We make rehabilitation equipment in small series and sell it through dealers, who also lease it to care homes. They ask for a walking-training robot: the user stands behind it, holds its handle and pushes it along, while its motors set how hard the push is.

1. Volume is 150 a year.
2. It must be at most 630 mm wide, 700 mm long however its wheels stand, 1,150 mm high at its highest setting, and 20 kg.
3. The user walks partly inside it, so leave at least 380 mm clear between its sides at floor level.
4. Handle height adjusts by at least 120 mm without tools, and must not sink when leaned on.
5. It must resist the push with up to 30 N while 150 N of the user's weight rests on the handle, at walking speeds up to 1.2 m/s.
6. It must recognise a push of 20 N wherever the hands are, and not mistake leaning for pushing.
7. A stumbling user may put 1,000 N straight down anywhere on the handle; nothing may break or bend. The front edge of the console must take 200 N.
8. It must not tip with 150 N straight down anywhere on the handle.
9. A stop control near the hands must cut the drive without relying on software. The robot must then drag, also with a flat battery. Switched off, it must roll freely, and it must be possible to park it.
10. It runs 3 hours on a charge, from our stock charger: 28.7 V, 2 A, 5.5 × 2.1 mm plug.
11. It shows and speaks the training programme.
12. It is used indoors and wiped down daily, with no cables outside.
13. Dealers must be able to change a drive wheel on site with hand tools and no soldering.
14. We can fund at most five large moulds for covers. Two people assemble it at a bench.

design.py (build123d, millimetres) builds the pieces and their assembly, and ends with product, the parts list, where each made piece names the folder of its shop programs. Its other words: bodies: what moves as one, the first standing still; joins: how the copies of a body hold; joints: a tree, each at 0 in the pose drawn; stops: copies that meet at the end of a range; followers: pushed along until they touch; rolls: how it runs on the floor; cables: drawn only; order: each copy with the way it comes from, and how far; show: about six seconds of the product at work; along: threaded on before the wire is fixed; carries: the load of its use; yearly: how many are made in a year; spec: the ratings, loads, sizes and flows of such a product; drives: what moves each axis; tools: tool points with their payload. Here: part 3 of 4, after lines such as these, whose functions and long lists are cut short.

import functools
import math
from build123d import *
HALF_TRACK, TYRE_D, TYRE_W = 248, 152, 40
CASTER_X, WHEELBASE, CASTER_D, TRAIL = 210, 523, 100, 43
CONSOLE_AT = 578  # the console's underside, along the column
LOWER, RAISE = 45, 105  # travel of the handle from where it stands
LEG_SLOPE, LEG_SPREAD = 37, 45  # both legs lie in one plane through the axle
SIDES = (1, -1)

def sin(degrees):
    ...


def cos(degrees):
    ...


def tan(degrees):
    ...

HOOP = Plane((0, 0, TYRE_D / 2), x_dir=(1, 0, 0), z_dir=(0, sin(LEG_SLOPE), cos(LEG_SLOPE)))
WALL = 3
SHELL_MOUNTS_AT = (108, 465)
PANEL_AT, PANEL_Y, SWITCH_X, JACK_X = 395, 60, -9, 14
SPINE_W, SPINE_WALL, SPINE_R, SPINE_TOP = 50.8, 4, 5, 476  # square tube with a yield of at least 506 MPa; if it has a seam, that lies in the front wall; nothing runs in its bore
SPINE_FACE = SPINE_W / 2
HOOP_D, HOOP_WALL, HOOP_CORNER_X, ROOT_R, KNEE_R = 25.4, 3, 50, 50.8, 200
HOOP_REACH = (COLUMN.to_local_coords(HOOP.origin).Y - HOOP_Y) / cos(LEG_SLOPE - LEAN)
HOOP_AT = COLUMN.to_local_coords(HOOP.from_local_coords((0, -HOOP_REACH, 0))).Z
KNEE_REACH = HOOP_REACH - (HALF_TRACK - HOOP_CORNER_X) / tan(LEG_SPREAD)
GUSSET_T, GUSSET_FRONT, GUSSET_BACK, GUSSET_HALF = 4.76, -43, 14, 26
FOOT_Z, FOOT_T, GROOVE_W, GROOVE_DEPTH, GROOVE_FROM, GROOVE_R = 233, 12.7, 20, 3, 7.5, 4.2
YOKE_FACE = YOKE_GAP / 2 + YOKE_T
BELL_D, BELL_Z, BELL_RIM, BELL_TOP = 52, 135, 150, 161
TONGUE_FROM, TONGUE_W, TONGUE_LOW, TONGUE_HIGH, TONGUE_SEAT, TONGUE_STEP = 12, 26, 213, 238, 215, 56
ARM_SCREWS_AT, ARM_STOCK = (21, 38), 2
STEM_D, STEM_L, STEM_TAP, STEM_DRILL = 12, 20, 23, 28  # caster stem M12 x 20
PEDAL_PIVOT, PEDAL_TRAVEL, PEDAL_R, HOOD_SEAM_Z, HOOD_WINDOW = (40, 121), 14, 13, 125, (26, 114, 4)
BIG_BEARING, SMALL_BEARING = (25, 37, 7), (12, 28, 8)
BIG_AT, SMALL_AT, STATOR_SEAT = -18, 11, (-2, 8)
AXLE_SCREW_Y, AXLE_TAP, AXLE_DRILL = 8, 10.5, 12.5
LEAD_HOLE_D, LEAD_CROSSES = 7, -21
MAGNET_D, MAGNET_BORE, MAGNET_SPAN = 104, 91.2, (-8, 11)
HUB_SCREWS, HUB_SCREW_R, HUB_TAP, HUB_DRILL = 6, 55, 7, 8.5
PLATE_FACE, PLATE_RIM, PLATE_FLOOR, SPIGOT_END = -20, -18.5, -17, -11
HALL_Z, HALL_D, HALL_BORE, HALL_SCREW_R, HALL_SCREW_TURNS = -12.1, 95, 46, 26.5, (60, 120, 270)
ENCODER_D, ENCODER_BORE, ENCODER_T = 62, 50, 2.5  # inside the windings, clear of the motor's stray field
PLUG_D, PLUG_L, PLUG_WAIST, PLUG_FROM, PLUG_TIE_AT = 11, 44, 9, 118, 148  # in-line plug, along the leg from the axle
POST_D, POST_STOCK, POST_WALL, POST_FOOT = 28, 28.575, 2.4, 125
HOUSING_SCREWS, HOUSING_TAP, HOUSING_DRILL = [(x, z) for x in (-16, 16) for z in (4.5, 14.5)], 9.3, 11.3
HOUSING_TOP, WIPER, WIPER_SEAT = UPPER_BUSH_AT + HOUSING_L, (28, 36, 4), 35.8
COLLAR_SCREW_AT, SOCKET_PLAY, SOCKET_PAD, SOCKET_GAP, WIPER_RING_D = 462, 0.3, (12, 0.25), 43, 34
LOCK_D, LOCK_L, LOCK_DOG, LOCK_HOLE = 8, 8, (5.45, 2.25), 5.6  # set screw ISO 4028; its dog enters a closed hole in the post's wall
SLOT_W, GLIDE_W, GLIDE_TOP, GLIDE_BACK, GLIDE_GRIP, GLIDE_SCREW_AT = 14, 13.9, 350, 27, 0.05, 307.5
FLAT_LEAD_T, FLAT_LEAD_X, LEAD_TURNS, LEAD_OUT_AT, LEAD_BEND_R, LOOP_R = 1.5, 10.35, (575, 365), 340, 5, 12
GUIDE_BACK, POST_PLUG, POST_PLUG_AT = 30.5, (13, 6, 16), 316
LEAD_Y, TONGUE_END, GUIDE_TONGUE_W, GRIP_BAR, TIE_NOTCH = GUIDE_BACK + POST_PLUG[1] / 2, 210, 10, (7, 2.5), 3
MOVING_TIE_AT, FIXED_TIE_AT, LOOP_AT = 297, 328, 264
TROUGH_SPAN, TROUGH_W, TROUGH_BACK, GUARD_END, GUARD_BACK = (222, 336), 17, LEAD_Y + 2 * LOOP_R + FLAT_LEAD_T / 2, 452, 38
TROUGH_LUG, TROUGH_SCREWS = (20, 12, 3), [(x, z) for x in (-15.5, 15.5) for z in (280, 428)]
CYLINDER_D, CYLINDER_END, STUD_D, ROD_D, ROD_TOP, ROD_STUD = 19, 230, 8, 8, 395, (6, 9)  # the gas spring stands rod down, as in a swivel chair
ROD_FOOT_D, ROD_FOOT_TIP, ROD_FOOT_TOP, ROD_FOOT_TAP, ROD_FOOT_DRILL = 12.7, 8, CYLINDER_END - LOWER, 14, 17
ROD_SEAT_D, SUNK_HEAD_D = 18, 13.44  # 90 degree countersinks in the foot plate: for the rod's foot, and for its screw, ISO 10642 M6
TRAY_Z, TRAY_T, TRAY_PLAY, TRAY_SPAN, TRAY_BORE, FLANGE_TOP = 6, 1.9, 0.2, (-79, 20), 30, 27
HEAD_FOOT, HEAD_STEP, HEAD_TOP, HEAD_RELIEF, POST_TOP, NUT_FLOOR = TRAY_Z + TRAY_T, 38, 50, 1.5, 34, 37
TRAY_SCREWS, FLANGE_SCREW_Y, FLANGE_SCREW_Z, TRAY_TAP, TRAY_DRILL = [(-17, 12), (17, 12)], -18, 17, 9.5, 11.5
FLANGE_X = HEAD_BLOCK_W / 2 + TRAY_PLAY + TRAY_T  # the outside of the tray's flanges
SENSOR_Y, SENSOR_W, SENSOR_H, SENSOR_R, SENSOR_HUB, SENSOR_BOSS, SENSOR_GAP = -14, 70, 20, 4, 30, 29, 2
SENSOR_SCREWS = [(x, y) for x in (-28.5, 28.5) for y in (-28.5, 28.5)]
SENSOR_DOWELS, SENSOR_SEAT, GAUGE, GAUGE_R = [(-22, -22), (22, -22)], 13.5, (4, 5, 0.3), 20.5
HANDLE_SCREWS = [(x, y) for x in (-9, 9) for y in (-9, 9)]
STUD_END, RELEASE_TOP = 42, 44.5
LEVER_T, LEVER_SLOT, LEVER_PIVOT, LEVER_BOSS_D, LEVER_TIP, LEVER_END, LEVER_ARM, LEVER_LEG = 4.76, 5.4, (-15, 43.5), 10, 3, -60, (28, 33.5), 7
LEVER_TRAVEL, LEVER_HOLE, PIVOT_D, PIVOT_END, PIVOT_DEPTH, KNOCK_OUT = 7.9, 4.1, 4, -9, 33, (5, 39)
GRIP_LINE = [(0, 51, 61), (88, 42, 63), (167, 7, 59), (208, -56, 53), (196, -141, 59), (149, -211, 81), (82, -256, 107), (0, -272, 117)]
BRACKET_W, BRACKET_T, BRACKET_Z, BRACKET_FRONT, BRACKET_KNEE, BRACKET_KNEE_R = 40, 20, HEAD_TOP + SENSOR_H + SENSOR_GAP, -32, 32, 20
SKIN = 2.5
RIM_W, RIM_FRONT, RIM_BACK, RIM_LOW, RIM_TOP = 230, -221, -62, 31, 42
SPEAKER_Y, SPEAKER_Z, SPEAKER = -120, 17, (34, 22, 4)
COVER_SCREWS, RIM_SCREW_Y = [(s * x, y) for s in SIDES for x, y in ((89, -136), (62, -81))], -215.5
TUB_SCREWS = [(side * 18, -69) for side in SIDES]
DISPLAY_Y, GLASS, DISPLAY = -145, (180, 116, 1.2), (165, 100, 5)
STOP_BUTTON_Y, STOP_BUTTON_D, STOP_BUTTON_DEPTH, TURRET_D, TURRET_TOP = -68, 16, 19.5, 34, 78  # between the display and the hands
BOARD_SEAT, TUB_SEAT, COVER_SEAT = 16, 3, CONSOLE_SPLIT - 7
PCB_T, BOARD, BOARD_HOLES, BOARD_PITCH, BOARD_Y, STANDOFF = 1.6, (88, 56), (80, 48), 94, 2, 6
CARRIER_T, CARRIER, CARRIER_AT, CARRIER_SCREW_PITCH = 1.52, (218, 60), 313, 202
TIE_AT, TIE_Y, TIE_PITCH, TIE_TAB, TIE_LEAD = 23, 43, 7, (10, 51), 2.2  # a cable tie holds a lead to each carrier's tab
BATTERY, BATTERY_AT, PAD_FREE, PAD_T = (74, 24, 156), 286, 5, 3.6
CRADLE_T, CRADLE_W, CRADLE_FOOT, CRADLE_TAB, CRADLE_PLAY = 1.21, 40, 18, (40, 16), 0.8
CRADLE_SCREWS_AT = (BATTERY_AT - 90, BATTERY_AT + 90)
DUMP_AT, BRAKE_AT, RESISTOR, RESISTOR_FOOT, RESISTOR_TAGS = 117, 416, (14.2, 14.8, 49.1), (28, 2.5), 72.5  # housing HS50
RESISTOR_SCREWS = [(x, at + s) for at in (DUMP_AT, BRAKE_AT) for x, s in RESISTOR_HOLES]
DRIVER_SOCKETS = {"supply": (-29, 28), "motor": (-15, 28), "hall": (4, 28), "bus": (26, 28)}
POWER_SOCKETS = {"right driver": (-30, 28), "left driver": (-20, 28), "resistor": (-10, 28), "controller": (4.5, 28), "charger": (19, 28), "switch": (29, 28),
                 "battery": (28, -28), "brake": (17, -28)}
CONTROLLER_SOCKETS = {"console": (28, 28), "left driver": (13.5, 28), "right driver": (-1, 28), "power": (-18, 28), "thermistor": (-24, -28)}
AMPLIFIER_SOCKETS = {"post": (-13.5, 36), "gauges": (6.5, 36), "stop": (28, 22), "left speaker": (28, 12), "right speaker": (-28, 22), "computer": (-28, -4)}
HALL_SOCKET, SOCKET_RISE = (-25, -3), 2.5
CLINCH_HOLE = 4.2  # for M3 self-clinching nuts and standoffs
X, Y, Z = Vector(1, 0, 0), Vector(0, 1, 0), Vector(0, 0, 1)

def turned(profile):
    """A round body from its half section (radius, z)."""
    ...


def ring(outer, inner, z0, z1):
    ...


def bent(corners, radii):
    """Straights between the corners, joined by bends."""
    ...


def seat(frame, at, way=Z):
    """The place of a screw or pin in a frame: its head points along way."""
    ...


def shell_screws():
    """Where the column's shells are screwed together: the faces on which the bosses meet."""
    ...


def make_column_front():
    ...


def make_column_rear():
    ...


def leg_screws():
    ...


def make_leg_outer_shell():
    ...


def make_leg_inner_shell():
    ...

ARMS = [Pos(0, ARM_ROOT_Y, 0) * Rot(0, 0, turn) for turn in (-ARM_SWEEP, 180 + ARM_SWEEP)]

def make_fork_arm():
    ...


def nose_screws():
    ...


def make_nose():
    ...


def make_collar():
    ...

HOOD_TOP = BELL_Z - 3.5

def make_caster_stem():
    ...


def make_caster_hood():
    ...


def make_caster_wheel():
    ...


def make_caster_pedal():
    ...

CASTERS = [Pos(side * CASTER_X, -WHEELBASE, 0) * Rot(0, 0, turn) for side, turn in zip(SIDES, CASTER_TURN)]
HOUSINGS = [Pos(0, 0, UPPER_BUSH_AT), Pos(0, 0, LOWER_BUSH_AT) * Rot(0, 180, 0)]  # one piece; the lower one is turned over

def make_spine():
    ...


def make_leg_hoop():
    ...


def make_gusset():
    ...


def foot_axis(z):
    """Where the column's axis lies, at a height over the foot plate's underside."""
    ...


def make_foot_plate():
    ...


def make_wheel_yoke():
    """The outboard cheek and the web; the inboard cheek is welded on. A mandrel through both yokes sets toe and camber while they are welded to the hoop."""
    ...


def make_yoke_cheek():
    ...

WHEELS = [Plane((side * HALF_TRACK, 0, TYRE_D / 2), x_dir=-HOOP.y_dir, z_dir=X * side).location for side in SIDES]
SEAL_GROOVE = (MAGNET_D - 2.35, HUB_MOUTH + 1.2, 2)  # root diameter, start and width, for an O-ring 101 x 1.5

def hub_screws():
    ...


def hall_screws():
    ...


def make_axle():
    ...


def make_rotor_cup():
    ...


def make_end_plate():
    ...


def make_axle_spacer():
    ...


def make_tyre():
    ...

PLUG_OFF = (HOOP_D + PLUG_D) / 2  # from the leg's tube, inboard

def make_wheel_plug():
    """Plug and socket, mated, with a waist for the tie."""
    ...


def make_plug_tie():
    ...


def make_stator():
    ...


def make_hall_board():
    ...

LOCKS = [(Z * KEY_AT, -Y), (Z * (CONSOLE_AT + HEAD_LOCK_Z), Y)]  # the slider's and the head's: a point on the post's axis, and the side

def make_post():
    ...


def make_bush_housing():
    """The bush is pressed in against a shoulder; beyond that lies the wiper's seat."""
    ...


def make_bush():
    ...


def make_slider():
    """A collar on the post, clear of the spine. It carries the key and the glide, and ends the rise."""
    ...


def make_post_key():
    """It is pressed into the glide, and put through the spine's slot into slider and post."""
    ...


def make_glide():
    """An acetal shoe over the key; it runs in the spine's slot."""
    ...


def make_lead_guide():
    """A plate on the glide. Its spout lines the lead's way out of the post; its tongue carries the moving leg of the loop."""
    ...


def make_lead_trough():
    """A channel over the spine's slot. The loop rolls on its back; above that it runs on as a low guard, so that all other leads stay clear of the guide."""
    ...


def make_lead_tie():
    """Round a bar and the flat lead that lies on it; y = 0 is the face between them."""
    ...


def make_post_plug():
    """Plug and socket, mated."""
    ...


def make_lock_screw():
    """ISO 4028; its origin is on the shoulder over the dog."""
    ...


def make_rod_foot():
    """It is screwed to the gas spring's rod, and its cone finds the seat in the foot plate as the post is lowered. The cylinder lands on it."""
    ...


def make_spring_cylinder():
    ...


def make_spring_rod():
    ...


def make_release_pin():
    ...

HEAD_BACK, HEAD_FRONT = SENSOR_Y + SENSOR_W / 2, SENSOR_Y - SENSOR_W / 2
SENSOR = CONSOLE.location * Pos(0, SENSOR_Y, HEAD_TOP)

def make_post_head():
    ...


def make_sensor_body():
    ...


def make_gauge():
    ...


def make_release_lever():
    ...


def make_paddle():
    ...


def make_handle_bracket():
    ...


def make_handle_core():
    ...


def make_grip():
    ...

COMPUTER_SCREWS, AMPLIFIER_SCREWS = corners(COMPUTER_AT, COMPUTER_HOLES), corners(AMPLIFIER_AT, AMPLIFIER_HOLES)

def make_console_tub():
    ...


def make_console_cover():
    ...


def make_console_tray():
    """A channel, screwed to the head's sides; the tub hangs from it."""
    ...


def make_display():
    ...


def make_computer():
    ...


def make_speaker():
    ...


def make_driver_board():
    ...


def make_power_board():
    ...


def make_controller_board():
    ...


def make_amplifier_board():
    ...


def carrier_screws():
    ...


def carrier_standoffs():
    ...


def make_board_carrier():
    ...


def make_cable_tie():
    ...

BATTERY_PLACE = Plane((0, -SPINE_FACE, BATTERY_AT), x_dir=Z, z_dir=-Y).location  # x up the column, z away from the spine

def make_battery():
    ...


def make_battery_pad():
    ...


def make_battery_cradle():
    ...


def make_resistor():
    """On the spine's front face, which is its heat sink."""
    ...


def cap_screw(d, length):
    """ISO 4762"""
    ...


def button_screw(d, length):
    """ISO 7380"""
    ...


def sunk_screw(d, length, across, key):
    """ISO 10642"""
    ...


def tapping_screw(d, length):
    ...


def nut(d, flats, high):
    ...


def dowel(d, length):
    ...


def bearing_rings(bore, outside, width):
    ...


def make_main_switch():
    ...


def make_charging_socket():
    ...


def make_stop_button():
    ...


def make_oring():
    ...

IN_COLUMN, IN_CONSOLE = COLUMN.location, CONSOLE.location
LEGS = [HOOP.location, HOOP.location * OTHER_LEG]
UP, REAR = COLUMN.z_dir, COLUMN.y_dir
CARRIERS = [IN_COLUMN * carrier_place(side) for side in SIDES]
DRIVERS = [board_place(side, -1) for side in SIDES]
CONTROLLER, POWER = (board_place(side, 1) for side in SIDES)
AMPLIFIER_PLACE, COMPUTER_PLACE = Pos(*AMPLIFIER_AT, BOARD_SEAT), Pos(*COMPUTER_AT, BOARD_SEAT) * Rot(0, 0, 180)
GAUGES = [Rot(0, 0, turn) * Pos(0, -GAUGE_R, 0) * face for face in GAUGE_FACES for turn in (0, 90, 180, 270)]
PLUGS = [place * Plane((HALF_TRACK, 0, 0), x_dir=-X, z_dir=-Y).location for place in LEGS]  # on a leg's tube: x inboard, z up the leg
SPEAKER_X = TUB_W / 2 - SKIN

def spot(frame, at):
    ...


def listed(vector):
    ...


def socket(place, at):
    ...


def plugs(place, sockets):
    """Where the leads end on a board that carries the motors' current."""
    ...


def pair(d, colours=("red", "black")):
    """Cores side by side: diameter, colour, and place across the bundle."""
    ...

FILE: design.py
def trio(d, colours=("red", "black", "grey")):
    return [(d, colour, 0.59 * d * cos(120 * k), 0.59 * d * sin(120 * k)) for k, colour in enumerate(colours)]


def flat(d, colours=("red", "black", "grey")):
    return [(d, colour, 1.02 * d * (k - 1), 0) for k, colour in enumerate(colours)]


def stations(points, across, radii):
    """A way round corners: at each end of each bend its point, its heading, and the way across the lead."""
    edges = bent(points, radii).order_edges()
    way = [(edges[0] @ 0, edges[0] % 0), *((e @ 1, e % 1) for e in edges)]
    across, found = across or way[0][1].cross(X + Y), []
    for at, heading in way:
        turn = found[-1][1].cross(heading) if found else Vector()
        if turn.length > 1e-6:
            across = across.rotate(Axis((0, 0, 0), turn), found[-1][1].get_angle(heading))
        found.append((at, heading, across.normalized()))
    return found


def laid(cores, *ways):
    """The cores of one lead. Each way is a body, and the lead's stations on it."""
    return [{"d": d, "finish": colour + " rubber", "through": [[body, listed(at + side * u + heading.cross(side) * v), listed(heading)] for body, way in ways for at, heading, side in way]}
            for d, colour, u, v in cores]


def bundle(body, points, cores, across=None, radii=None):
    radius = max(6.2 * math.hypot(u, v) + 3.1 * d for d, _, u, v in cores)
    return laid(cores, (body, stations(points, across, radii or [radius] * len(points))))


def in_column(points, cores, across=UP):
    return bundle("frame", [spot(IN_COLUMN, p) for p in points], cores, across)


def in_console(points, cores, across=REAR):
    return bundle("post", [spot(IN_CONSOLE, p) for p in points], cores, across)


def out(at, y):
    """Straight out from a socket in the column, to a depth in the rear bay."""
    return Vector(at.X, y, at.Z)


def link(start, end, cores, depths, via=()):
    return in_column([start, out(start, depths[0]), *via, out(end, depths[1]), end], cores)


def wheel_lead(k, name, cores, depth, rise, inside):
    """From a driver down the rear bay and along the leg's tube to the in-line plug; from there along the yoke and through the axle."""
    side, start = SIDES[k], plugs(DRIVERS[k], DRIVER_SOCKETS)[name]
    beside, cheek, plug = HOOP_D / 2 + 2.3, YOKE_FACE + 2.3, HALF_TRACK - PLUG_OFF
    bay = [start, out(start, depth), (side * 29.5, depth, start.Z - 20), (side * 29.5, depth, HOOP_AT + 8 + side * rise)]
    leg = [(74, 74 - HOOP_CORNER_X - HOOP_REACH + beside / cos(LEG_SPREAD), rise), (plug, PLUG_OFF * tan(LEG_SPREAD / 2) - KNEE_REACH, rise), (plug, -PLUG_FROM - PLUG_L, rise)]
    yoke = [(plug, -PLUG_FROM, rise), (plug, 4 - PLUG_FROM, rise), (HALF_TRACK - cheek, -90, rise)]
    hub = [(cheek + LEAD_CROSSES, -rise, -cheek), *inside]
    upper, lower = ([spot(frame, p) for frame, part in parts for p in part] for parts in (((IN_COLUMN, bay), (LEGS[k], leg)), ((LEGS[k], yoke), (WHEELS[k], hub))))
    return bundle("frame", upper, cores, UP, [10] * 4 + [KNEE_R - PLUG_OFF]) + bundle("frame", lower, cores, HOOP.z_dir, [10] * 4)


def flat_way(points, across, radii):
    return stations([spot(IN_COLUMN, p) for p in points], across, radii)


def post_lead():
    """From the amplifier through the head, down between post and gas spring with a quarter turn, and out through the guide to its plug.
    All of it moves with the post, and it can be drawn out by its end."""
    start, (top, low) = socket(Pos(0, 0, CONSOLE_AT) * AMPLIFIER_PLACE, AMPLIFIER_SOCKETS["post"]), LEAD_TURNS
    under, over, r = CONSOLE_AT + FLANGE_TOP, CONSOLE_AT + LEVER_PIVOT[1], FLAT_LEAD_X
    way = flat_way([start, out(start, -88), (start.X, -60, under), (start.X, 0, under), (start.X, 0, over), (r, 0, over), (r, 0, top)], UP, [14, 14, 9, 6, 6])
    hand, steps = math.copysign(1, way[-1][2].dot(REAR)), 6
    for k in range(1, steps):
        turn = 90 * k / steps
        round_it = REAR * cos(turn) - X * sin(turn)
        heading = (round_it * r * math.pi / 2 - UP * (top - low)).normalized()
        way.append((spot(IN_COLUMN, (r * cos(turn), r * sin(turn), top + (low - top) * k / steps)), heading, round_it * hand))
    way += flat_way([(0, r, low), (0, r, LEAD_OUT_AT), (0, LEAD_Y, LEAD_OUT_AT), (0, LEAD_Y, POST_PLUG_AT + POST_PLUG[2])], X * -hand, [LEAD_BEND_R] * 2)
    return laid(flat(FLAT_LEAD_T), ("post", way))


def loop_lead():
    """From the plug down the guide's tongue, round the loop and up the trough's back. Beyond its second tie its cores part, and go to the controller."""
    end, back = socket(CONTROLLER, CONTROLLER_SOCKETS["console"]), LEAD_Y + 2 * LOOP_R
    moving = flat_way([(0, LEAD_Y, POST_PLUG_AT), (0, LEAD_Y, LOOP_AT)], X, [])
    fixed = flat_way([(0, back, LOOP_AT), (0, back, TROUGH_SPAN[1] + 18), out(end, back - 6), end], X, [7, 7])
    return laid(flat(FLAT_LEAD_T), ("post", moving), ("frame", fixed))


def gauge_lead(k):
    """From one spoke's two bridges round the sensor's hub, over its front and down to the amplifier."""
    x, z, r = (0.6, 2.4, -2.4, -1)[k], SENSOR_H + 1, GAUGE_R
    way = [[(x, -r, z)], [(r, 0, z), (r - 2, 2 - r, z), (x, 2 - r, z)], [(0, r, z), (0.5 - r, r - 1, z), (-r - 3, 0, z), (0.5 - r, -r, z), (x, -r, z)],
           [(-r, 0, z), (2 - r, 2 - r, z), (x, 2 - r, z)]][k]
    end, front = socket(AMPLIFIER_PLACE, AMPLIFIER_SOCKETS["gauges"]) + Vector(x, 0, -1), HEAD_FRONT - 2.8
    points = [Vector(p) + Vector(0, SENSOR_Y, HEAD_TOP) for p in way]
    return in_console([*points, (x, front, HEAD_TOP + z), (x, front, 30), (x + 10, -82, 29), (end.X, -90, end.Z + 5), end], [(1.2, "grey", 0, 0)], UP)


def switch_loop(x, y, top, inset=0):
    """The end of a service loop behind the guard, down to the main switch's tags."""
    turn, low = 24 - inset, PANEL_AT + 21 + inset
    return [(turn, y, top), (turn, y, low), (x, y, low), (x, y, PANEL_AT + 6)]


def brake_leads():
    """From the power board round the spine's front corner to the brake resistor, on to the main switch's second pole, and back."""
    start, front, beside, bay = plugs(POWER, POWER_SOCKETS)["brake"], -SPINE_FACE - RESISTOR[1] / 2, -SPINE_FACE - 3, 50
    (back, feed), (high, low) = (start + Z * 2 * side for side in SIDES), (BRAKE_AT + side * (RESISTOR_TAGS / 2 - 2) for side in SIDES)
    ways = [("red", [feed, out(feed, front), (-19, front, low), (-1, front, low)]),
            ("red", [(-1, front, high), (beside, front, high), (beside, bay, high), *switch_loop(SWITCH_X - 2, bay, high)]),
            ("black", [back, out(back, front), (-22, front, low + 4), (beside, front, high - 5), (beside, bay, high - 5), *switch_loop(SWITCH_X - 6, bay, high - 5, 3)])]
    return [core for colour, way in ways for core in in_column(way, [(1.8, colour, 0, 0)])]


def resistor_lead(side, colour):
    """Down the rear bay and round the spine, to one of the dump resistor's tags."""
    start, x, front = plugs(POWER, POWER_SOCKETS)["resistor"], TIE_LEAD - SPINE_FACE, -SPINE_FACE - RESISTOR[1] / 2
    tag, shift = DUMP_AT + side * (RESISTOR_TAGS / 2 - 2), Vector(1, 1, 1) * 0.7 * side
    way = [start, out(start, TIE_Y), (x, TIE_Y, start.Z), (x, TIE_Y, 200), (x, 34, 150), (-30.5, 30, 126), (-30.5, front, 126)]
    return in_column([*(Vector(p) + shift for p in way), (-18, front, tag), (-1, front, tag)], [(1.4, colour, 0, 0)])


def leads():
    power, left, right = plugs(POWER, POWER_SOCKETS), *(plugs(place, DRIVER_SOCKETS) for place in DRIVERS)
    control = {name: socket(CONTROLLER, at) for name, at in CONTROLLER_SOCKETS.items()}
    amplifier = {name: socket(AMPLIFIER_PLACE, at) for name, at in AMPLIFIER_SOCKETS.items()}
    level, screened, phases = amplifier["stop"].Z, pair(1.5, ("grey", "white")), trio(1.5, ("yellow", "green", "blue"))
    bundles = [
        in_column([(-28, -42, BATTERY_AT + BATTERY[2] / 2), out(power["battery"], -42), power["battery"]], pair(2), REAR),
        in_column([(28, -42, BATTERY_AT + BATTERY[2] / 2), out(control["thermistor"], -42), control["thermistor"]], pair(1), REAR),
        # Service loops: the rear shell is plugged in while it stands 130 back.
        in_column([power["switch"], out(power["switch"], 46.5), (-22, 46.5, 410), (-22, 46.5, 450), *switch_loop(SWITCH_X + 4, 46.5, 450)], pair(2, ("red", "red"))),
        link(power["charger"], Vector(JACK_X, PANEL_Y - 13, PANEL_AT), pair(1.3), (42.5, 37.5), [(-17, 42.5, 400), (-17, 42.5, 448), (JACK_X, 42.5, 448)]),
        resistor_lead(1, "red"), resistor_lead(-1, "black"), brake_leads(),
        link(power["left driver"], left["supply"], pair(1.8), (54, 54), [(-16, 66, 324), (16, 66, 310)]),
        link(power["right driver"], right["supply"], pair(1.8), (52, 52)),
        link(power["controller"], control["power"], trio(1.8), (54, 54)),
        link(control["left driver"], left["bus"], screened, (40, 40), [(42, 42, 330), (42, 42, 257)]),
        link(control["right driver"], right["bus"], screened, (47, 48), [(-16, 47, control["right driver"].Z), (-16, 48, right["bus"].Z)]),
        *(wheel_lead(k, "motor", phases, 42, -1.55, [(-16.3, 1.55, -4.7), (-29.5, 1.55, -4.4)]) for k in (0, 1)),
        *(wheel_lead(k, "hall", screened, 47, 1.8, [(-14.5, -1.8, -6.5), (*HALL_SOCKET, HALL_Z + PCB_T + 1.8)]) for k in (0, 1)),
        post_lead(), loop_lead(),
        *(gauge_lead(k) for k in range(4)),
        # Service loops, over 200 long: stop button and display are plugged in while the cover stands 120 up.
        in_console([amplifier["stop"], (90, amplifier["stop"].Y, level), (90, -93, 35.5), (-48, -93, 35.5), (-48, -76, 35.5), (0, STOP_BUTTON_Y, 35.5),
                    (0, STOP_BUTTON_Y, TURRET_TOP - STOP_BUTTON_DEPTH)], pair(1.2, ("red", "grey"))),
        in_console([(0, -132, BOARD_SEAT + PCB_T), *((x, y, 28) for x, y in ((0, -132), (0, -184), (-66, -184), (-66, -169), (-16, -169), (-16, -132))),
                    (-16, -132, RIM_TOP - GLASS[2] - DISPLAY[2])], trio(1, ("red", "black", "white"))),
        in_console([amplifier["left speaker"], (85, -124, level + 4), (SPEAKER_X - SPEAKER[2], SPEAKER_Y, level)], pair(1)),
        in_console([amplifier["right speaker"], (11, -114, level), (11, -97, 22), (-86, -97, 22), (-86, -112, level), (SPEAKER[2] - SPEAKER_X, -112, level)], pair(1)),
        in_console([amplifier["computer"], (9, -140, level), (9, -156.5, 21), (-3, -156.5, 21)], trio(1.2)),
    ]
    return [core for cores in bundles for core in cores]


if __name__ == "__main__":
    spine, hoop, gusset, foot_plate = make_spine(), make_leg_hoop(), make_gusset(), make_foot_plate()
    yoke, cheek, arm = make_wheel_yoke(), make_yoke_cheek(), make_fork_arm()
    column_front, column_rear, leg_outer, leg_inner = make_column_front(), make_column_rear(), make_leg_outer_shell(), make_leg_inner_shell()
    nose, collar, tub, cover, grip = make_nose(), make_collar(), make_console_tub(), make_console_cover(), make_grip()
    stem, hood, caster_wheel, pedal = make_caster_stem(), make_caster_hood(), make_caster_wheel(), make_caster_pedal()
    axle, cup, end_plate, spacer, tyre = make_axle(), make_rotor_cup(), make_end_plate(), make_axle_spacer(), make_tyre()
    stator, hall_board, oring = make_stator(), make_hall_board(), make_oring()
    magnets, encoder_ring = ring(MAGNET_D, MAGNET_BORE, *MAGNET_SPAN), ring(ENCODER_D, ENCODER_BORE, 0, ENCODER_T)
    (big_inner, big_outer), (small_inner, small_outer) = bearing_rings(*BIG_BEARING), bearing_rings(*SMALL_BEARING)
    post, housing, bush, slider, glide, wiper = make_post(), make_bush_housing(), make_bush(), make_slider(), make_glide(), ring(WIPER[1], WIPER[0], 0, WIPER[2])
    post_key, rod_foot, lock_screw, wheel_plug, plug_tie = make_post_key(), make_rod_foot(), make_lock_screw(), make_wheel_plug(), make_plug_tie()
    guide, trough, lead_tie, post_plug = make_lead_guide(), make_lead_trough(), make_lead_tie(), make_post_plug()
    cylinder, rod, release_pin, lever, paddle = make_spring_cylinder(), make_spring_rod(), make_release_pin(), make_release_lever(), make_paddle()
    head, sensor, gauge, bracket, core = make_post_head(), make_sensor_body(), make_gauge(), make_handle_bracket(), make_handle_core()
    tray, display, computer, speaker, amplifier = make_console_tray(), make_display(), make_computer(), make_speaker(), make_amplifier_board()
    carrier, driver, power_board, controller = make_board_carrier(), make_driver_board(), make_power_board(), make_controller_board()
    battery, pad, cradle, resistor = make_battery(), make_battery_pad(), make_battery_cradle(), make_resistor()
    main_switch, jack, stop_button = make_main_switch(), make_charging_socket(), make_stop_button()

    standoff, sensor_dowel, pivot, tie = ring(CLINCH_HOLE, 3, 0, STANDOFF), dowel(4, 12), dowel(PIVOT_D, 24), make_cable_tie()
    clinch_nut = turned([(1.5, -0.9), (2.1, -0.9), (2.1, 0), (3.15, 0), (3.15, 1.5), (1.5, 1.5)])
    assembly = Compound(children=[
        IN_COLUMN * spine,  # Spine-1
        LEGS[0] * hoop,  # Leg hoop-1
        *[IN_COLUMN * Plane((x, 0, HOOP_AT), x_dir=Y, z_dir=X).location * gusset for x in (SPINE_FACE, -SPINE_FACE - GUSSET_T)],  # Gusset
        Pos(0, 0, FOOT_Z) * foot_plate,  # Foot plate-1
        *[place * yoke for place in WHEELS],  # Wheel yoke
        *[place * Pos(0, 0, -YOKE_FACE) * cheek for place in WHEELS],  # Yoke cheek
        IN_COLUMN * column_front,  # Column front shell-1
        IN_COLUMN * column_rear,  # Column rear shell-1
        *[place * leg_outer for place in LEGS],  # Leg outer shell
        *[place * leg_inner for place in LEGS],  # Leg inner shell
        IN_COLUMN * nose,  # Nose-1
        IN_COLUMN * collar,  # Collar-1
        *[seat(IN_COLUMN, at + Y * WALL, Y) * tapping_screw(3.5, 16) for at in shell_screws()],  # Shell screw
        *[seat(IN_COLUMN, (0, SPINE_FACE + WALL, s), Y) * button_screw(3, 6) for s in SHELL_MOUNTS_AT],  # Shell mounting screw
        *[seat(place, at - X * WALL, -X) * tapping_screw(2.9, 13) for place in LEGS for at in leg_screws()],  # Leg screw
        *[seat(Location(), at - Z * 3, -Z) * cap_screw(4, 10) for at in nose_screws()],  # Nose screw
        *[place * arm for place in ARMS],  # Fork arm
        *[seat(place, (u, 0, TONGUE_SEAT), -Z) * cap_screw(6, 30) for place in ARMS for u in ARM_SCREWS_AT],  # Arm screw
        *[place * stem for place in CASTERS],  # Caster stem
        *[place * hood for place in CASTERS],  # Caster hood
        *[seat(place, (0, TRAIL, CASTER_D / 2), X) * caster_wheel for place in CASTERS],  # Caster wheel
        *[place * pedal for place in CASTERS],  # Caster pedal
        *[place * axle for place in WHEELS],  # Axle
        *[place * stator for place in WHEELS],  # Stator
        *[place * magnets for place in WHEELS],  # Magnet ring
        *[place * cup for place in WHEELS],  # Rotor cup
        *[place * end_plate for place in WHEELS],  # End plate
        *[place * tyre for place in WHEELS],  # Tyre
        *[place * spacer for place in WHEELS],  # Axle spacer
        *[place * Pos(0, 0, HALL_Z) * hall_board for place in WHEELS],  # Hall board
        *[place * Pos(0, 0, PLATE_FLOOR) * encoder_ring for place in WHEELS],  # Encoder ring
        *[place * Pos(0, 0, SEAL_GROOVE[1] + SEAL_GROOVE[2] / 2) * oring for place in WHEELS],  # Hub seal
        *[place * Pos(0, 0, BIG_AT) * big_inner for place in WHEELS],  # Inboard bearing inner ring
        *[place * Pos(0, 0, BIG_AT) * big_outer for place in WHEELS],  # Inboard bearing outer ring
        *[place * Pos(0, 0, SMALL_AT) * small_inner for place in WHEELS],  # Outboard bearing inner ring
        *[place * Pos(0, 0, SMALL_AT) * small_outer for place in WHEELS],  # Outboard bearing outer ring
        *[seat(place, (x, y, HALL_Z), -Z) * button_screw(2.5, 5) for place in WHEELS for x, y in hall_screws()],  # Hall board screw
        *[seat(place, (x, y, PLATE_RIM), -Z) * button_screw(3, 8) for place in WHEELS for x, y in hub_screws()],  # Hub screw
        *[seat(place, (0, side * AXLE_SCREW_Y, -YOKE_FACE), -Z) * button_screw(5, 12) for place in WHEELS for side in SIDES],  # Axle screw
        *[seat(place, (0, 0, YOKE_FACE)) * nut(12, 18, 6) for place in WHEELS],  # Axle nut
        *[place * Pos(PLUG_OFF, 0, PLUG_FROM) * wheel_plug for place in PLUGS],  # Wheel plug
        *[place * Pos(0, 0, PLUG_TIE_AT) * plug_tie for place in PLUGS],  # Plug tie
        IN_COLUMN * post,  # Post-1
        *[IN_COLUMN * place * housing for place in HOUSINGS],  # Bush housing
        *[IN_COLUMN * place * bush for place in HOUSINGS],  # Bush
        *[seat(IN_COLUMN * place, (x, SPINE_FACE, z), Y) * cap_screw(5, 12) for place in HOUSINGS for x, z in HOUSING_SCREWS],  # Bush screw
        seat(IN_COLUMN, (0, 0, HOUSING_TOP - WIPER[2])) * wiper,  # Wiper-1
        IN_COLUMN * slider,  # Slider-1
        *[seat(IN_COLUMN, at + side * POST_D / 2, side) * lock_screw for at, side in LOCKS],  # Lock screw
        IN_COLUMN * glide,  # Glide-1
        IN_COLUMN * post_key,  # Post key-1
        IN_COLUMN * guide,  # Lead guide-1
        seat(IN_COLUMN, (0, GUIDE_BACK, GLIDE_SCREW_AT), Y) * button_screw(4, 16),  # Glide screw-1
        IN_COLUMN * Pos(0, LEAD_Y, POST_PLUG_AT) * post_plug,  # Post plug-1
        IN_COLUMN * trough,  # Lead trough-1
        *[seat(IN_COLUMN, (x, SPINE_FACE + TROUGH_LUG[2], z), Y) * button_screw(3, 6) for x, z in TROUGH_SCREWS],  # Trough screw
        IN_COLUMN * Pos(0, LEAD_Y - FLAT_LEAD_T / 2, MOVING_TIE_AT) * lead_tie,  # Lead tie-1
        IN_COLUMN * Pos(0, TROUGH_BACK, FIXED_TIE_AT) * Rot(0, 0, 180) * lead_tie,  # Lead tie-2
        IN_COLUMN * cylinder,  # Gas spring cylinder-1
        IN_COLUMN * rod,  # Gas spring rod-1
        IN_CONSOLE * release_pin,  # Gas spring release pin-1
        IN_COLUMN * rod_foot,  # Rod foot-1
        seat(Pos(0, 0, FOOT_Z), foot_axis(0), -UP) * sunk_screw(6, 20, SUNK_HEAD_D, 4),  # Foot screw-1
        *[seat(IN_COLUMN, (side * (SPINE_FACE + SOCKET_PLAY + SKIN), 0, COLLAR_SCREW_AT), X * side) * button_screw(3, 6) for side in SIDES],  # Collar screw
        IN_CONSOLE * head,  # Post head-1
        seat(IN_CONSOLE, (0, 0, NUT_FLOOR)) * nut(8, 13, 4),  # Rod nut-1
        *[seat(IN_CONSOLE, (side * FLANGE_X, FLANGE_SCREW_Y, FLANGE_SCREW_Z), X * side) * cap_screw(5, 10) for side in SIDES],  # Flange screw
        IN_CONSOLE * Plane((0, LEVER_T / 2, 0), x_dir=X, z_dir=-Y).location * lever,  # Release lever-1
        IN_CONSOLE * paddle,  # Paddle-1
        seat(IN_CONSOLE, (LEVER_PIVOT[0], PIVOT_END, LEVER_PIVOT[1]), Y) * pivot,  # Lever pin-1
        SENSOR * sensor,  # Sensor body-1
        *[SENSOR * place * gauge for place in GAUGES],  # Strain gauge
        *[seat(SENSOR, (x, y, -6)) * sensor_dowel for x, y in SENSOR_DOWELS],  # Sensor dowel
        *[seat(SENSOR, (x, y, SENSOR_SEAT)) * cap_screw(6, 25) for x, y in SENSOR_SCREWS],  # Sensor screw
        IN_CONSOLE * bracket,  # Handle bracket-1
        IN_CONSOLE * core,  # Handle core-1
        IN_CONSOLE * grip,  # Grip-1
        *[seat(SENSOR, (x, y, SENSOR_H + SENSOR_GAP + BRACKET_T)) * sunk_screw(6, 35, SUNK_HEAD_D, 4) for x, y in HANDLE_SCREWS],  # Handle screw
        IN_CONSOLE * tub,  # Console tub-1
        IN_CONSOLE * cover,  # Console cover-1
        IN_CONSOLE * Pos(0, 0, TRAY_Z) * tray,  # Console tray-1
        *[seat(IN_CONSOLE, (x, y, TUB_SEAT), -Z) * button_screw(4, 12) for x, y in TRAY_SCREWS],  # Tray screw
        *[seat(IN_CONSOLE, (x, y, HEAD_FOOT)) * clinch_nut for x, y in TUB_SCREWS],  # Clinch nut
        *[seat(IN_CONSOLE, (x, y, TUB_SEAT), -Z) * button_screw(3, 8) for x, y in TUB_SCREWS],  # Tub screw
        *[seat(IN_CONSOLE, (x, y, COVER_SEAT), -Z) * tapping_screw(2.9, 13) for x, y in COVER_SCREWS],  # Cover screw
        seat(IN_CONSOLE, (0, RIM_SCREW_Y, RIM_LOW), -Z) * tapping_screw(2.2, 9.5),  # Rim screw-1
        *[seat(IN_CONSOLE, (x, y, BOARD_SEAT + PCB_T)) * tapping_screw(2.2, 9.5) for x, y in COMPUTER_SCREWS],  # Computer screw
        *[seat(IN_CONSOLE, (x, y, BOARD_SEAT + PCB_T)) * tapping_screw(2.9, 9.5) for x, y in AMPLIFIER_SCREWS],  # Amplifier screw
        IN_CONSOLE * COMPUTER_PLACE * computer,  # Computer-1
        IN_CONSOLE * AMPLIFIER_PLACE * amplifier,  # Amplifier board-1
        IN_CONSOLE * Pos(0, DISPLAY_Y, RIM_TOP - GLASS[2]) * display,  # Display-1
        *[IN_CONSOLE * Plane((side * SPEAKER_X, SPEAKER_Y, SPEAKER_Z), x_dir=Y, z_dir=X * -side).location * speaker for side in SIDES],  # Speaker
        seat(IN_CONSOLE, (0, STOP_BUTTON_Y, TURRET_TOP)) * stop_button,  # Stop button-1
        seat(IN_CONSOLE, (0, STOP_BUTTON_Y, TURRET_TOP - SKIN), -Z) * ring(20, STOP_BUTTON_D, 0, 4),  # Button nut-1
        *[place * carrier for place in CARRIERS],  # Board carrier
        *[seat(place, (x, y, 0)) * standoff for place in CARRIERS for x, y in carrier_standoffs()],  # Carrier standoff
        *[seat(place, (x, y, STANDOFF + PCB_T)) * button_screw(3, 6) for place in CARRIERS for x, y in carrier_standoffs()],  # Column board screw
        *[seat(place, (x, y, CARRIER_T)) * button_screw(3, 5) for place in CARRIERS for x, y in carrier_screws()],  # Carrier screw
        *[place * Pos(TIE_AT, TIE_Y) * tie for place in CARRIERS],  # Cable tie
        *[IN_COLUMN * place * driver for place in DRIVERS],  # Driver board
        IN_COLUMN * CONTROLLER * controller,  # Controller board-1
        IN_COLUMN * POWER * power_board,  # Power board-1
        IN_COLUMN * BATTERY_PLACE * battery,  # Battery-1
        IN_COLUMN * BATTERY_PLACE * pad,  # Battery pad-1
        IN_COLUMN * BATTERY_PLACE * cradle,  # Battery cradle-1
        *[seat(IN_COLUMN, (0, -SPINE_FACE - CRADLE_T, s), -Y) * button_screw(3, 5) for s in CRADLE_SCREWS_AT],  # Cradle screw
        IN_COLUMN * Pos(0, -SPINE_FACE, DUMP_AT) * resistor,  # Dump resistor-1
        IN_COLUMN * Pos(0, -SPINE_FACE, BRAKE_AT) * resistor,  # Brake resistor-1
        *[seat(IN_COLUMN, (x, -SPINE_FACE - RESISTOR_FOOT[1], s), -Y) * button_screw(3, 5) for x, s in RESISTOR_SCREWS],  # Resistor screw
        IN_COLUMN * Plane((SWITCH_X, PANEL_Y, PANEL_AT), x_dir=X, z_dir=Y).location * main_switch,  # Main switch-1
        seat(IN_COLUMN, (JACK_X, PANEL_Y, PANEL_AT), Y) * jack,  # Charging socket-1
        seat(IN_COLUMN, (JACK_X, PANEL_Y - 2, PANEL_AT), -Y) * nut(8, 13, 4),  # Socket nut-1
    ])


# ================================================================ the product
def copies(name, count, group=0):
    return [f"{name}-{group * count + n + 1}" for n in range(count)]


def each(number, *names):
    return [f"{name}-{number}" for name in names]


def made(name, material, finish, **more):
    return {name: {"folder": name.lower().replace(" ", "_"), "material": material, "finish": finish, **more}}


def unit(name, material, finish, grams, **more):
    return {"bought": name, "material": material, "finish": finish, "grams": grams, **more}


def thread(male, d, pitch, start, end):
    return {"male": male, "d": d, "pitch": pitch, "from": listed(start), "to": listed(end)}


def put(what, way=None, travel=30, **more):
    step = {"put": [what] if isinstance(what, str) else what, **more}
    return step if way is None else {**step, "from": listed(way), "travel": travel}


def group(name, *steps):
    return {"group": name, "steps": list(steps)}


def joint(name, kind, on, at, axis, **more):
    return {"name": name, "type": kind, "on": on, "moves": name, "at": listed(at), "axis": listed(axis), **more}


WHITE, DARK, GREY, FRAME = "#f4f4f2 plastic", "#55585a paint", "#696d6e plastic", "#3a3c3e paint"
HANDS = ("left", "right")
CASTER = "medical caster 100 mm with total lock, stem M12 x 20"
MOTOR = "frameless outer-rotor brushless motor 90 x 16, 24 V 60 W"
GAS_SPRING = "lockable gas spring 19/8, valve in the cylinder's end, stroke 160, 100 N, holds 2500 N, release travel 1 mm"
CASTER_PARTS = ("Caster stem", "Caster hood", "Caster wheel", "Caster pedal")
GAS_SPRING_PARTS = each(1, "Gas spring cylinder", "Gas spring rod", "Gas spring release pin")
# Screws, nuts and caster stems that run in metal are locked with thread-locking compound
STANDARD = {
    "ISO7380 M2.5x5": ["Hall board screw"], "ISO7380 M3x5": ["Resistor screw", "Carrier screw", "Cradle screw"],
    "ISO7380 M3x6": ["Column board screw", "Shell mounting screw", "Collar screw", "Trough screw"],
    "ISO7380 M3x8": ["Hub screw", "Tub screw"], "ISO7380 M4x12": ["Tray screw"], "ISO7380 M4x16": ["Glide screw"], "ISO7380 M5x12": ["Axle screw"],
    "ISO4762 M4x10": ["Nose screw"], "ISO4762 M5x10": ["Flange screw"], "ISO4762 M5x12": ["Bush screw"],
    "ISO4762 M6x25": ["Sensor screw"], "ISO4762 M6x30": ["Arm screw"], "ISO10642 M6x20": ["Foot screw"], "ISO10642 M6x35": ["Handle screw"],
    "TAPPING 2.2x9.5": ["Rim screw", "Computer screw"], "TAPPING 2.9x9.5": ["Amplifier screw"], "TAPPING 2.9x13": ["Leg screw", "Cover screw"], "TAPPING 3.5x16": ["Shell screw"],
    "ISO4035 M8x1": ["Rod nut", "Socket nut"], "ISO4035 M12": ["Axle nut"],
    "ISO2338 4x12": ["Sensor dowel"], "ISO2338 4x24": ["Lever pin"], "CLINCH M3": ["Clinch nut"], "STANDOFF M3x6": ["Carrier standoff"],
    "BEARING 6805": ["Inboard bearing inner ring", "Inboard bearing outer ring"], "BEARING 6001": ["Outboard bearing inner ring", "Outboard bearing outer ring"],
    "ORING 101x1.5": ["Hub seal"], "JACK 5.5x2.1": ["Charging socket"],
}


def wheel_steps(k):
    n, outboard, hand = k + 1, X * SIDES[k], HANDS[k]
    return [
        group(f"{hand} rotor", put(f"Rotor cup-{n}"), put(each(n, "Outboard bearing inner ring", "Outboard bearing outer ring"), -outboard, 45),
              put(f"Magnet ring-{n}", -outboard, 35), put(f"Tyre-{n}", -outboard, 45)),
        group(f"{hand} end plate", put(f"End plate-{n}"), put(each(n, "Inboard bearing inner ring", "Inboard bearing outer ring"), outboard, 15),
              put(f"Encoder ring-{n}", outboard, 15), put(f"Hub seal-{n}", outboard, 15)),
        group(f"{hand} motor wheel", put(f"Axle-{n}"), put(f"Stator-{n}", outboard, 50), put(f"Hall board-{n}", -outboard), put(copies("Hall board screw", 3, k), -outboard),
              put(f"@{hand} rotor", outboard, 60), put(f"@{hand} end plate", -outboard), put(copies("Hub screw", HUB_SCREWS, k), -outboard), put(f"Axle spacer-{n}", outboard)),
        put(f"@{hand} motor wheel", HOOP.y_dir, 110), put(copies("Axle screw", 2, k), -outboard), put(f"Axle nut-{n}", outboard),
        put(f"Wheel plug-{n}", -outboard), put(f"Plug tie-{n}", in_place="tied"),
    ]


def fork_steps(k):
    return [put(f"Fork arm-{k + 1}", ARMS[k].x_axis.direction, 80), put(copies("Arm screw", 2, k), -Z, 70), put(each(k + 1, *CASTER_PARTS), -Z)]


def board_steps(k):
    outboard, name = X * SIDES[k], f"{HANDS[k]} boards"
    return [group(name, put(f"Board carrier-{k + 1}"), put(copies("Carrier standoff", 8, k), -outboard, 12),
                  put([f"Driver board-{k + 1}", ("Controller board-1", "Power board-1")[k]], outboard), put(copies("Column board screw", 8, k), outboard)),
            put("@" + name, outboard, 40), put(copies("Carrier screw", 2, k), outboard)]


def leg_steps(k):
    outboard = X * SIDES[k]
    return [put(f"Leg inner shell-{k + 1}", -outboard, 45), put(f"Leg outer shell-{k + 1}", outboard, 200), put(copies("Leg screw", 6, k), -outboard, 50)]


product = {
    "name": "Walking rehabilitation assist robot",
    "yearly": 150,
    "pieces": {
        **made("Spine", "alloy steel 25CrMo4", FRAME), **made("Leg hoop", "alloy steel 25CrMo4", FRAME), **made("Gusset", "structural steel S355", FRAME),
        **made("Foot plate", "structural steel S355", FRAME), **made("Wheel yoke", "structural steel S355", FRAME), **made("Yoke cheek", "structural steel S355", FRAME),
        **made("Fork arm", "aluminium A356", DARK),  # hardened to T6, which its root needs
        **made("Column front shell", "ABS", WHITE), **made("Column rear shell", "ABS", WHITE), **made("Leg outer shell", "ABS", WHITE), **made("Leg inner shell", "ABS", WHITE),
        **made("Nose", "PA12", DARK), **made("Collar", "PA12", DARK), **made("Console tub", "PA12", DARK), **made("Console cover", "PA12", DARK), **made("Paddle", "PA12", DARK),
        **made("Axle", "steel C45", "zinc steel"), **made("Axle spacer", "stainless steel 304", "stainless steel 304"),
        **made("Rotor cup", "aluminium 6061-T6", "black anodised aluminium"), **made("End plate", "aluminium 6061-T6", "black anodised aluminium"),
        **made("Tyre", "rubber", "#2c2d2f rubber"), **made("Post", "alloy steel 42CrMo4", "chrome"), **made("Bush housing", "aluminium 6061-T6", "aluminium"),
        **made("Slider", "aluminium 6061-T6", "aluminium"), **made("Glide", "acetal (POM)", "white plastic"),
        **made("Lead guide", "PA12", "grey plastic"), **made("Lead trough", "PA12", "grey plastic"),
        **made("Post key", "steel C45", "blackened steel"), **made("Rod foot", "aluminium 6061-T6", "aluminium"),
        **made("Post head", "aluminium 6061-T6", "aluminium"), **made("Sensor body", "aluminium 7075-T6", "aluminium"),
        **made("Release lever", "alloy steel 42CrMo4", "zinc steel"), **made("Handle bracket", "structural steel S355", FRAME),
        **made("Handle core", "structural steel S355", FRAME), **made("Grip", "foam", "#f0600f plastic"),
        **made("Console tray", "aluminium 5052-H32", "aluminium"), **made("Board carrier", "aluminium 5052-H32", "aluminium"),
        **made("Battery cradle", "galvanised steel DX51D", "zinc steel"), **made("Battery pad", "foam", "black rubber"),
        **{name: entry for board in ("Driver", "Power", "Controller", "Amplifier", "Hall") for name, entry in made(board + " board", "FR4", "green plastic").items()},
        "Caster stem": unit(CASTER, "mild steel S235", GREY, 95, threads=[thread(True, STEM_D, 1.75, Z * BELL_Z, Z * (BELL_Z + STEM_L))]),
        "Caster hood": unit(CASTER, "PA6-GF30", GREY, 220), "Caster wheel": unit(CASTER, "PA6", "#757978 plastic", 150), "Caster pedal": unit(CASTER, "PA6-GF30", GREY, 30),
        "Stator": unit(MOTOR, "electrical steel M270-35A", "copper", 590,
                       threads=[thread(False, 2.5, 0.45, (x, y, HALL_Z + PCB_T), (x, y, HALL_Z + PCB_T + 7)) for x, y in hall_screws()]),
        "Magnet ring": unit(MOTOR, "mild steel S235", "zinc steel", 285),
        "Encoder ring": unit("axial magnetic encoder ring 62 x 50 x 2.5, 80 poles", "rubber", "black rubber", 8),
        "Wiper": unit("rod wiper 28 x 36 x 4, NBR", "rubber NBR", "black rubber", 2),
        "Gas spring cylinder": unit(GAS_SPRING, "mild steel S235", "black paint", 280, threads=[thread(True, STUD_D, 1, Z * (CONSOLE_AT + STUD_END), Z * (CONSOLE_AT + POST_TOP))]),
        "Gas spring rod": unit(GAS_SPRING, "steel C45", "chrome", 85, threads=[thread(True, ROD_STUD[0], 1, Z * ROD_FOOT_TOP, Z * (ROD_FOOT_TOP - ROD_STUD[1]))]),
        "Gas spring release pin": unit(GAS_SPRING, "steel C45", "chrome", 1),
        "Bush": unit("dry-running polymer plain bearing 28 x 32 x 25, ISO 3547", "acetal (POM)", "#d8c878 plastic", 7),
        "Lock screw": unit("set screw with dog point, ISO 4028 M8 x 8", "alloy steel 42CrMo4", "blackened steel", 2,
                           threads=[thread(True, LOCK_D, 1.25, Z * (LOCK_L - LOCK_DOG[1]), Z * 0)]),
        "Post plug": unit("in-line plug and socket, keyed and latching, 5 poles 2 A", "PA6", "white plastic", 1),
        "Strain gauge": unit("foil strain gauge, two parallel grids of 1000 ohm, compensated for aluminium", "PET", "#c8842c plastic", 0.01),
        "Battery": unit("lithium-ion pack 25.2 V 4.8 Ah with protection board and thermistor", "ABS", "#2858b0 plastic", 620),
        "Dump resistor": unit("aluminium-housed resistor HS50, 15 ohm 50 W", "aluminium 6063-T6", "#c8a040 paint", 32),
        "Brake resistor": unit("aluminium-housed resistor HS50, 1 ohm 50 W", "aluminium 6063-T6", "#c8a040 paint", 32),
        **dict.fromkeys(("Cable tie", "Lead tie"), unit("cable tie 100 x 2.5", "PA6", "white plastic", 0.2)), "Plug tie": unit("cable tie 140 x 2.5", "PA6", "white plastic", 0.3),
        "Wheel plug": unit("sealed in-line plug and socket, keyed, 3 poles 5 A and 7 signal poles", "PA6", "black plastic", 7),
        "Display": unit("7 inch touch display module 5 V 2.5 W with cover glass", "glass", "#101214 plastic", 190),
        "Computer": unit("single-board computer 85 x 56 with wireless link, 5 V 4 W", "FR4", "green plastic", 45),
        "Main switch": unit("snap-in rocker switch 21 x 15, two poles, 30 V 10 A", "PA6", "black plastic", 4),
        "Speaker": unit("speaker 34 x 22, 8 ohm 1 W", "ABS", "black plastic", 5),
        "Stop button": unit("emergency stop button 16 mm, red mushroom 29 mm, latching, two normally closed contacts, 30 V 2 A", "PC", "#c0281e plastic", 14,
                            threads=[thread(True, STOP_BUTTON_D, 1, Z * 0, Z * -9)]),
        "Button nut": unit("locking ring M16 x 1", "PA6", "black plastic", 1, threads=[thread(False, STOP_BUTTON_D, 1, Z * 0, Z * 4)]),
        **{name: {"bought": size} for size, names in STANDARD.items() for name in names},
    },
    "bodies": {
        "frame": ["Spine-1"],
        **{f"{hand} wheel": [*each(k + 1, "Rotor cup", "End plate", "Tyre", "Magnet ring", "Encoder ring", "Hub seal", "Inboard bearing outer ring", "Outboard bearing outer ring"),
                             *copies("Hub screw", HUB_SCREWS, k)] for k, hand in enumerate(HANDS)},
        **{f"{hand} {body}": [f"{name}-{k + 1}"] for k, hand in enumerate(HANDS) for body, name in zip(("caster", "caster wheel", "pedal"), CASTER_PARTS[1:])},
        "post": [*each(1, "Post", "Slider", "Glide", "Post key", "Lead guide", "Glide screw", "Post plug", "Lead tie", "Gas spring cylinder", "Rod nut", "Post head", "Lever pin",
                       "Sensor body", "Handle bracket", "Handle core", "Grip", "Console tub", "Console cover", "Console tray", "Rim screw", "Computer", "Amplifier board", "Display",
                       "Stop button", "Button nut"),
                 *(c for name in ("Lock screw", "Flange screw", "Tray screw", "Tub screw", "Clinch nut", "Sensor dowel", "Speaker") for c in copies(name, 2)),
                 *(c for name in ("Sensor screw", "Handle screw", "Cover screw", "Computer screw", "Amplifier screw") for c in copies(name, 4)), *copies("Strain gauge", len(GAUGES))],
        "release lever": ["Release lever-1", "Paddle-1"],
        "release pin": ["Gas spring release pin-1"],
    },
    "joins": [
        # The frame and the handle's core are TIG welded; the butt weld that closes the core's loop joins one piece to itself and isn't listed
        *(["Spine-1", other, "weld"] for other in ("Foot plate-1", "Leg hoop-1", *copies("Gusset", 2))),
        *(["Leg hoop-1", other, "weld"] for other in (*copies("Gusset", 2), *copies("Wheel yoke", 2))),
        *([*each(n, "Wheel yoke", "Yoke cheek"), "weld"] for n in (1, 2)),
        ["Handle core-1", "Handle bracket-1", "weld"], ["Grip-1", "Handle core-1", "overmould"],
        *([*each(n, a, b), "glue"] for n in (1, 2) for a, b in (("Stator", "Axle"), ("Magnet ring", "Rotor cup"), ("Encoder ring", "End plate"))),
        *([*each(n, "Inboard bearing inner ring", "Axle"), "glue"] for n in (1, 2)),  # retaining compound, which a puller parts
        *([*each(n, a, b), "press"] for n in (1, 2) for a, b in (("Inboard bearing outer ring", "End plate"), ("Outboard bearing outer ring", "Rotor cup"))),
        *([*each(n, "Tyre", "Rotor cup"), "snap"] for n in (1, 2)),  # the bead springs into its groove, and the stretched tyre grips with 10 N m
        *([c, "Post head-1", "press"] for c in ("Post-1", "Lever pin-1", *copies("Sensor dowel", 2))),
        ["Post key-1", "Glide-1", "press"], *([*each(n, "Bush", "Bush housing"), "press"] for n in (1, 2)),
        ["Lead tie-1", "Lead guide-1", "tie"], ["Lead tie-2", "Lead trough-1", "tie"],
        *([f"Plug tie-{n}", other, "tie"] for n in (1, 2) for other in ("Leg hoop-1", f"Wheel plug-{n}")),
        # Nuts and standoffs are self-clinching: the sheet flows into their grooves
        *([c, "Console tray-1", "press"] for c in copies("Clinch nut", 2)),
        *([c, f"Board carrier-{k + 1}", "press"] for k in (0, 1) for c in copies("Carrier standoff", 8, k)),
        *([c, "Sensor body-1", "glue"] for c in copies("Strain gauge", len(GAUGES))), ["Paddle-1", "Release lever-1", "glue"],
        # Speakers, display, pad and the post plug's fixed half stick by double-sided tape
        *([c, "Console tub-1", "glue"] for c in copies("Speaker", 2)), ["Display-1", "Console cover-1", "glue"], ["Battery pad-1", "Spine-1", "glue"],
        ["Post plug-1", "Lead guide-1", "glue"],
        ["Wiper-1", "Bush housing-1", "press"], ["Main switch-1", "Column rear shell-1", "snap"], *([*each(n, "Cable tie", "Board carrier"), "tie"] for n in (1, 2)),
    ],
    "joints": [
        *(joint(f"{hand} wheel", "hinge", "frame", place.position, X) for hand, place in zip(HANDS, WHEELS)),
        *(joint(f"{hand} caster", "hinge", "frame", spot(place, Z * HOOD_TOP), Z) for hand, place in zip(HANDS, CASTERS)),
        *(joint(f"{hand} caster wheel", "hinge", f"{hand} caster", spot(place, (0, TRAIL, CASTER_D / 2)), place.x_axis.direction) for hand, place in zip(HANDS, CASTERS)),
        # A pedal stays down past centre, and locks the swivel as well as the wheel, inside the bought caster
        *(joint(f"{hand} pedal", "hinge", f"{hand} caster", spot(CASTERS[k], (0, *PEDAL_PIVOT)), -CASTERS[k].x_axis.direction, range=[0, PEDAL_TRAVEL],
                holds_by=each(k + 1, "Caster pedal", "Caster hood")) for k, hand in enumerate(HANDS)),
        joint("post", "slide", "frame", spot(IN_COLUMN, Z * SPINE_TOP), UP, range=[-LOWER, RAISE], after={"release lever": LEVER_TRAVEL}, holds_by=GAS_SPRING_PARTS[:2]),
        joint("release lever", "hinge", "post", spot(IN_CONSOLE, (LEVER_PIVOT[0], 0, LEVER_PIVOT[1])), REAR, range=[0, LEVER_TRAVEL],
              holds_by=["Release lever-1", "Gas spring release pin-1"]),
        joint("release pin", "slide", "post", spot(IN_CONSOLE, Z * STUD_END), UP, range=[-2.5, 0]),
    ],
    "stops": [
        {"joint": "post", "at": -LOWER, "between": ["Gas spring cylinder-1", "Rod foot-1"]}, {"joint": "post", "at": RAISE, "between": ["Slider-1", "Bush housing-1"]},
        {"joint": "release lever", "at": 0, "between": ["Release lever-1", "Post head-1"]},
        {"joint": "release lever", "at": LEVER_TRAVEL, "between": ["Release lever-1", "Gas spring cylinder-1"]},
        *({"joint": f"{hand} pedal", "at": PEDAL_TRAVEL, "between": each(k + 1, "Caster pedal", "Caster wheel")} for k, hand in enumerate(HANDS)),
    ],
    "followers": [{"joint": "release pin", "between": ["Gas spring release pin-1", "Release lever-1"], "toward": 1}],
    "rolls": {"along": [0, -1, 0], "wheels": [[f"{hand} {body}", f"{name}-{k + 1}"] for k, hand in enumerate(HANDS) for body, name in (("wheel", "Tyre"), ("caster wheel", "Caster wheel"))]},
    # Direct drive, 1.2 N m per ampere, 4 ohm; 185 rpm or 1.5 m/s at 24 V and no load. The motors hold 66 N of resistance for good; the tyres pass less, about 29 to 48 N with 150 N on the handle.
    "drives": [{"joint": f"{hand} wheel", "by": each(k + 1, "Stator", "Magnet ring"), "rated": 2.5, "peak": 5, "speed": 1110, "brake": False} for k, hand in enumerate(HANDS)],
    "tools": [{"on": "Grip-1", "at": listed(spot(IN_CONSOLE, GRIP_LINE[0])), "payload_kg": 15}],
    "carries": [{"on": ["Grip-1"], "newtons": 1000}],
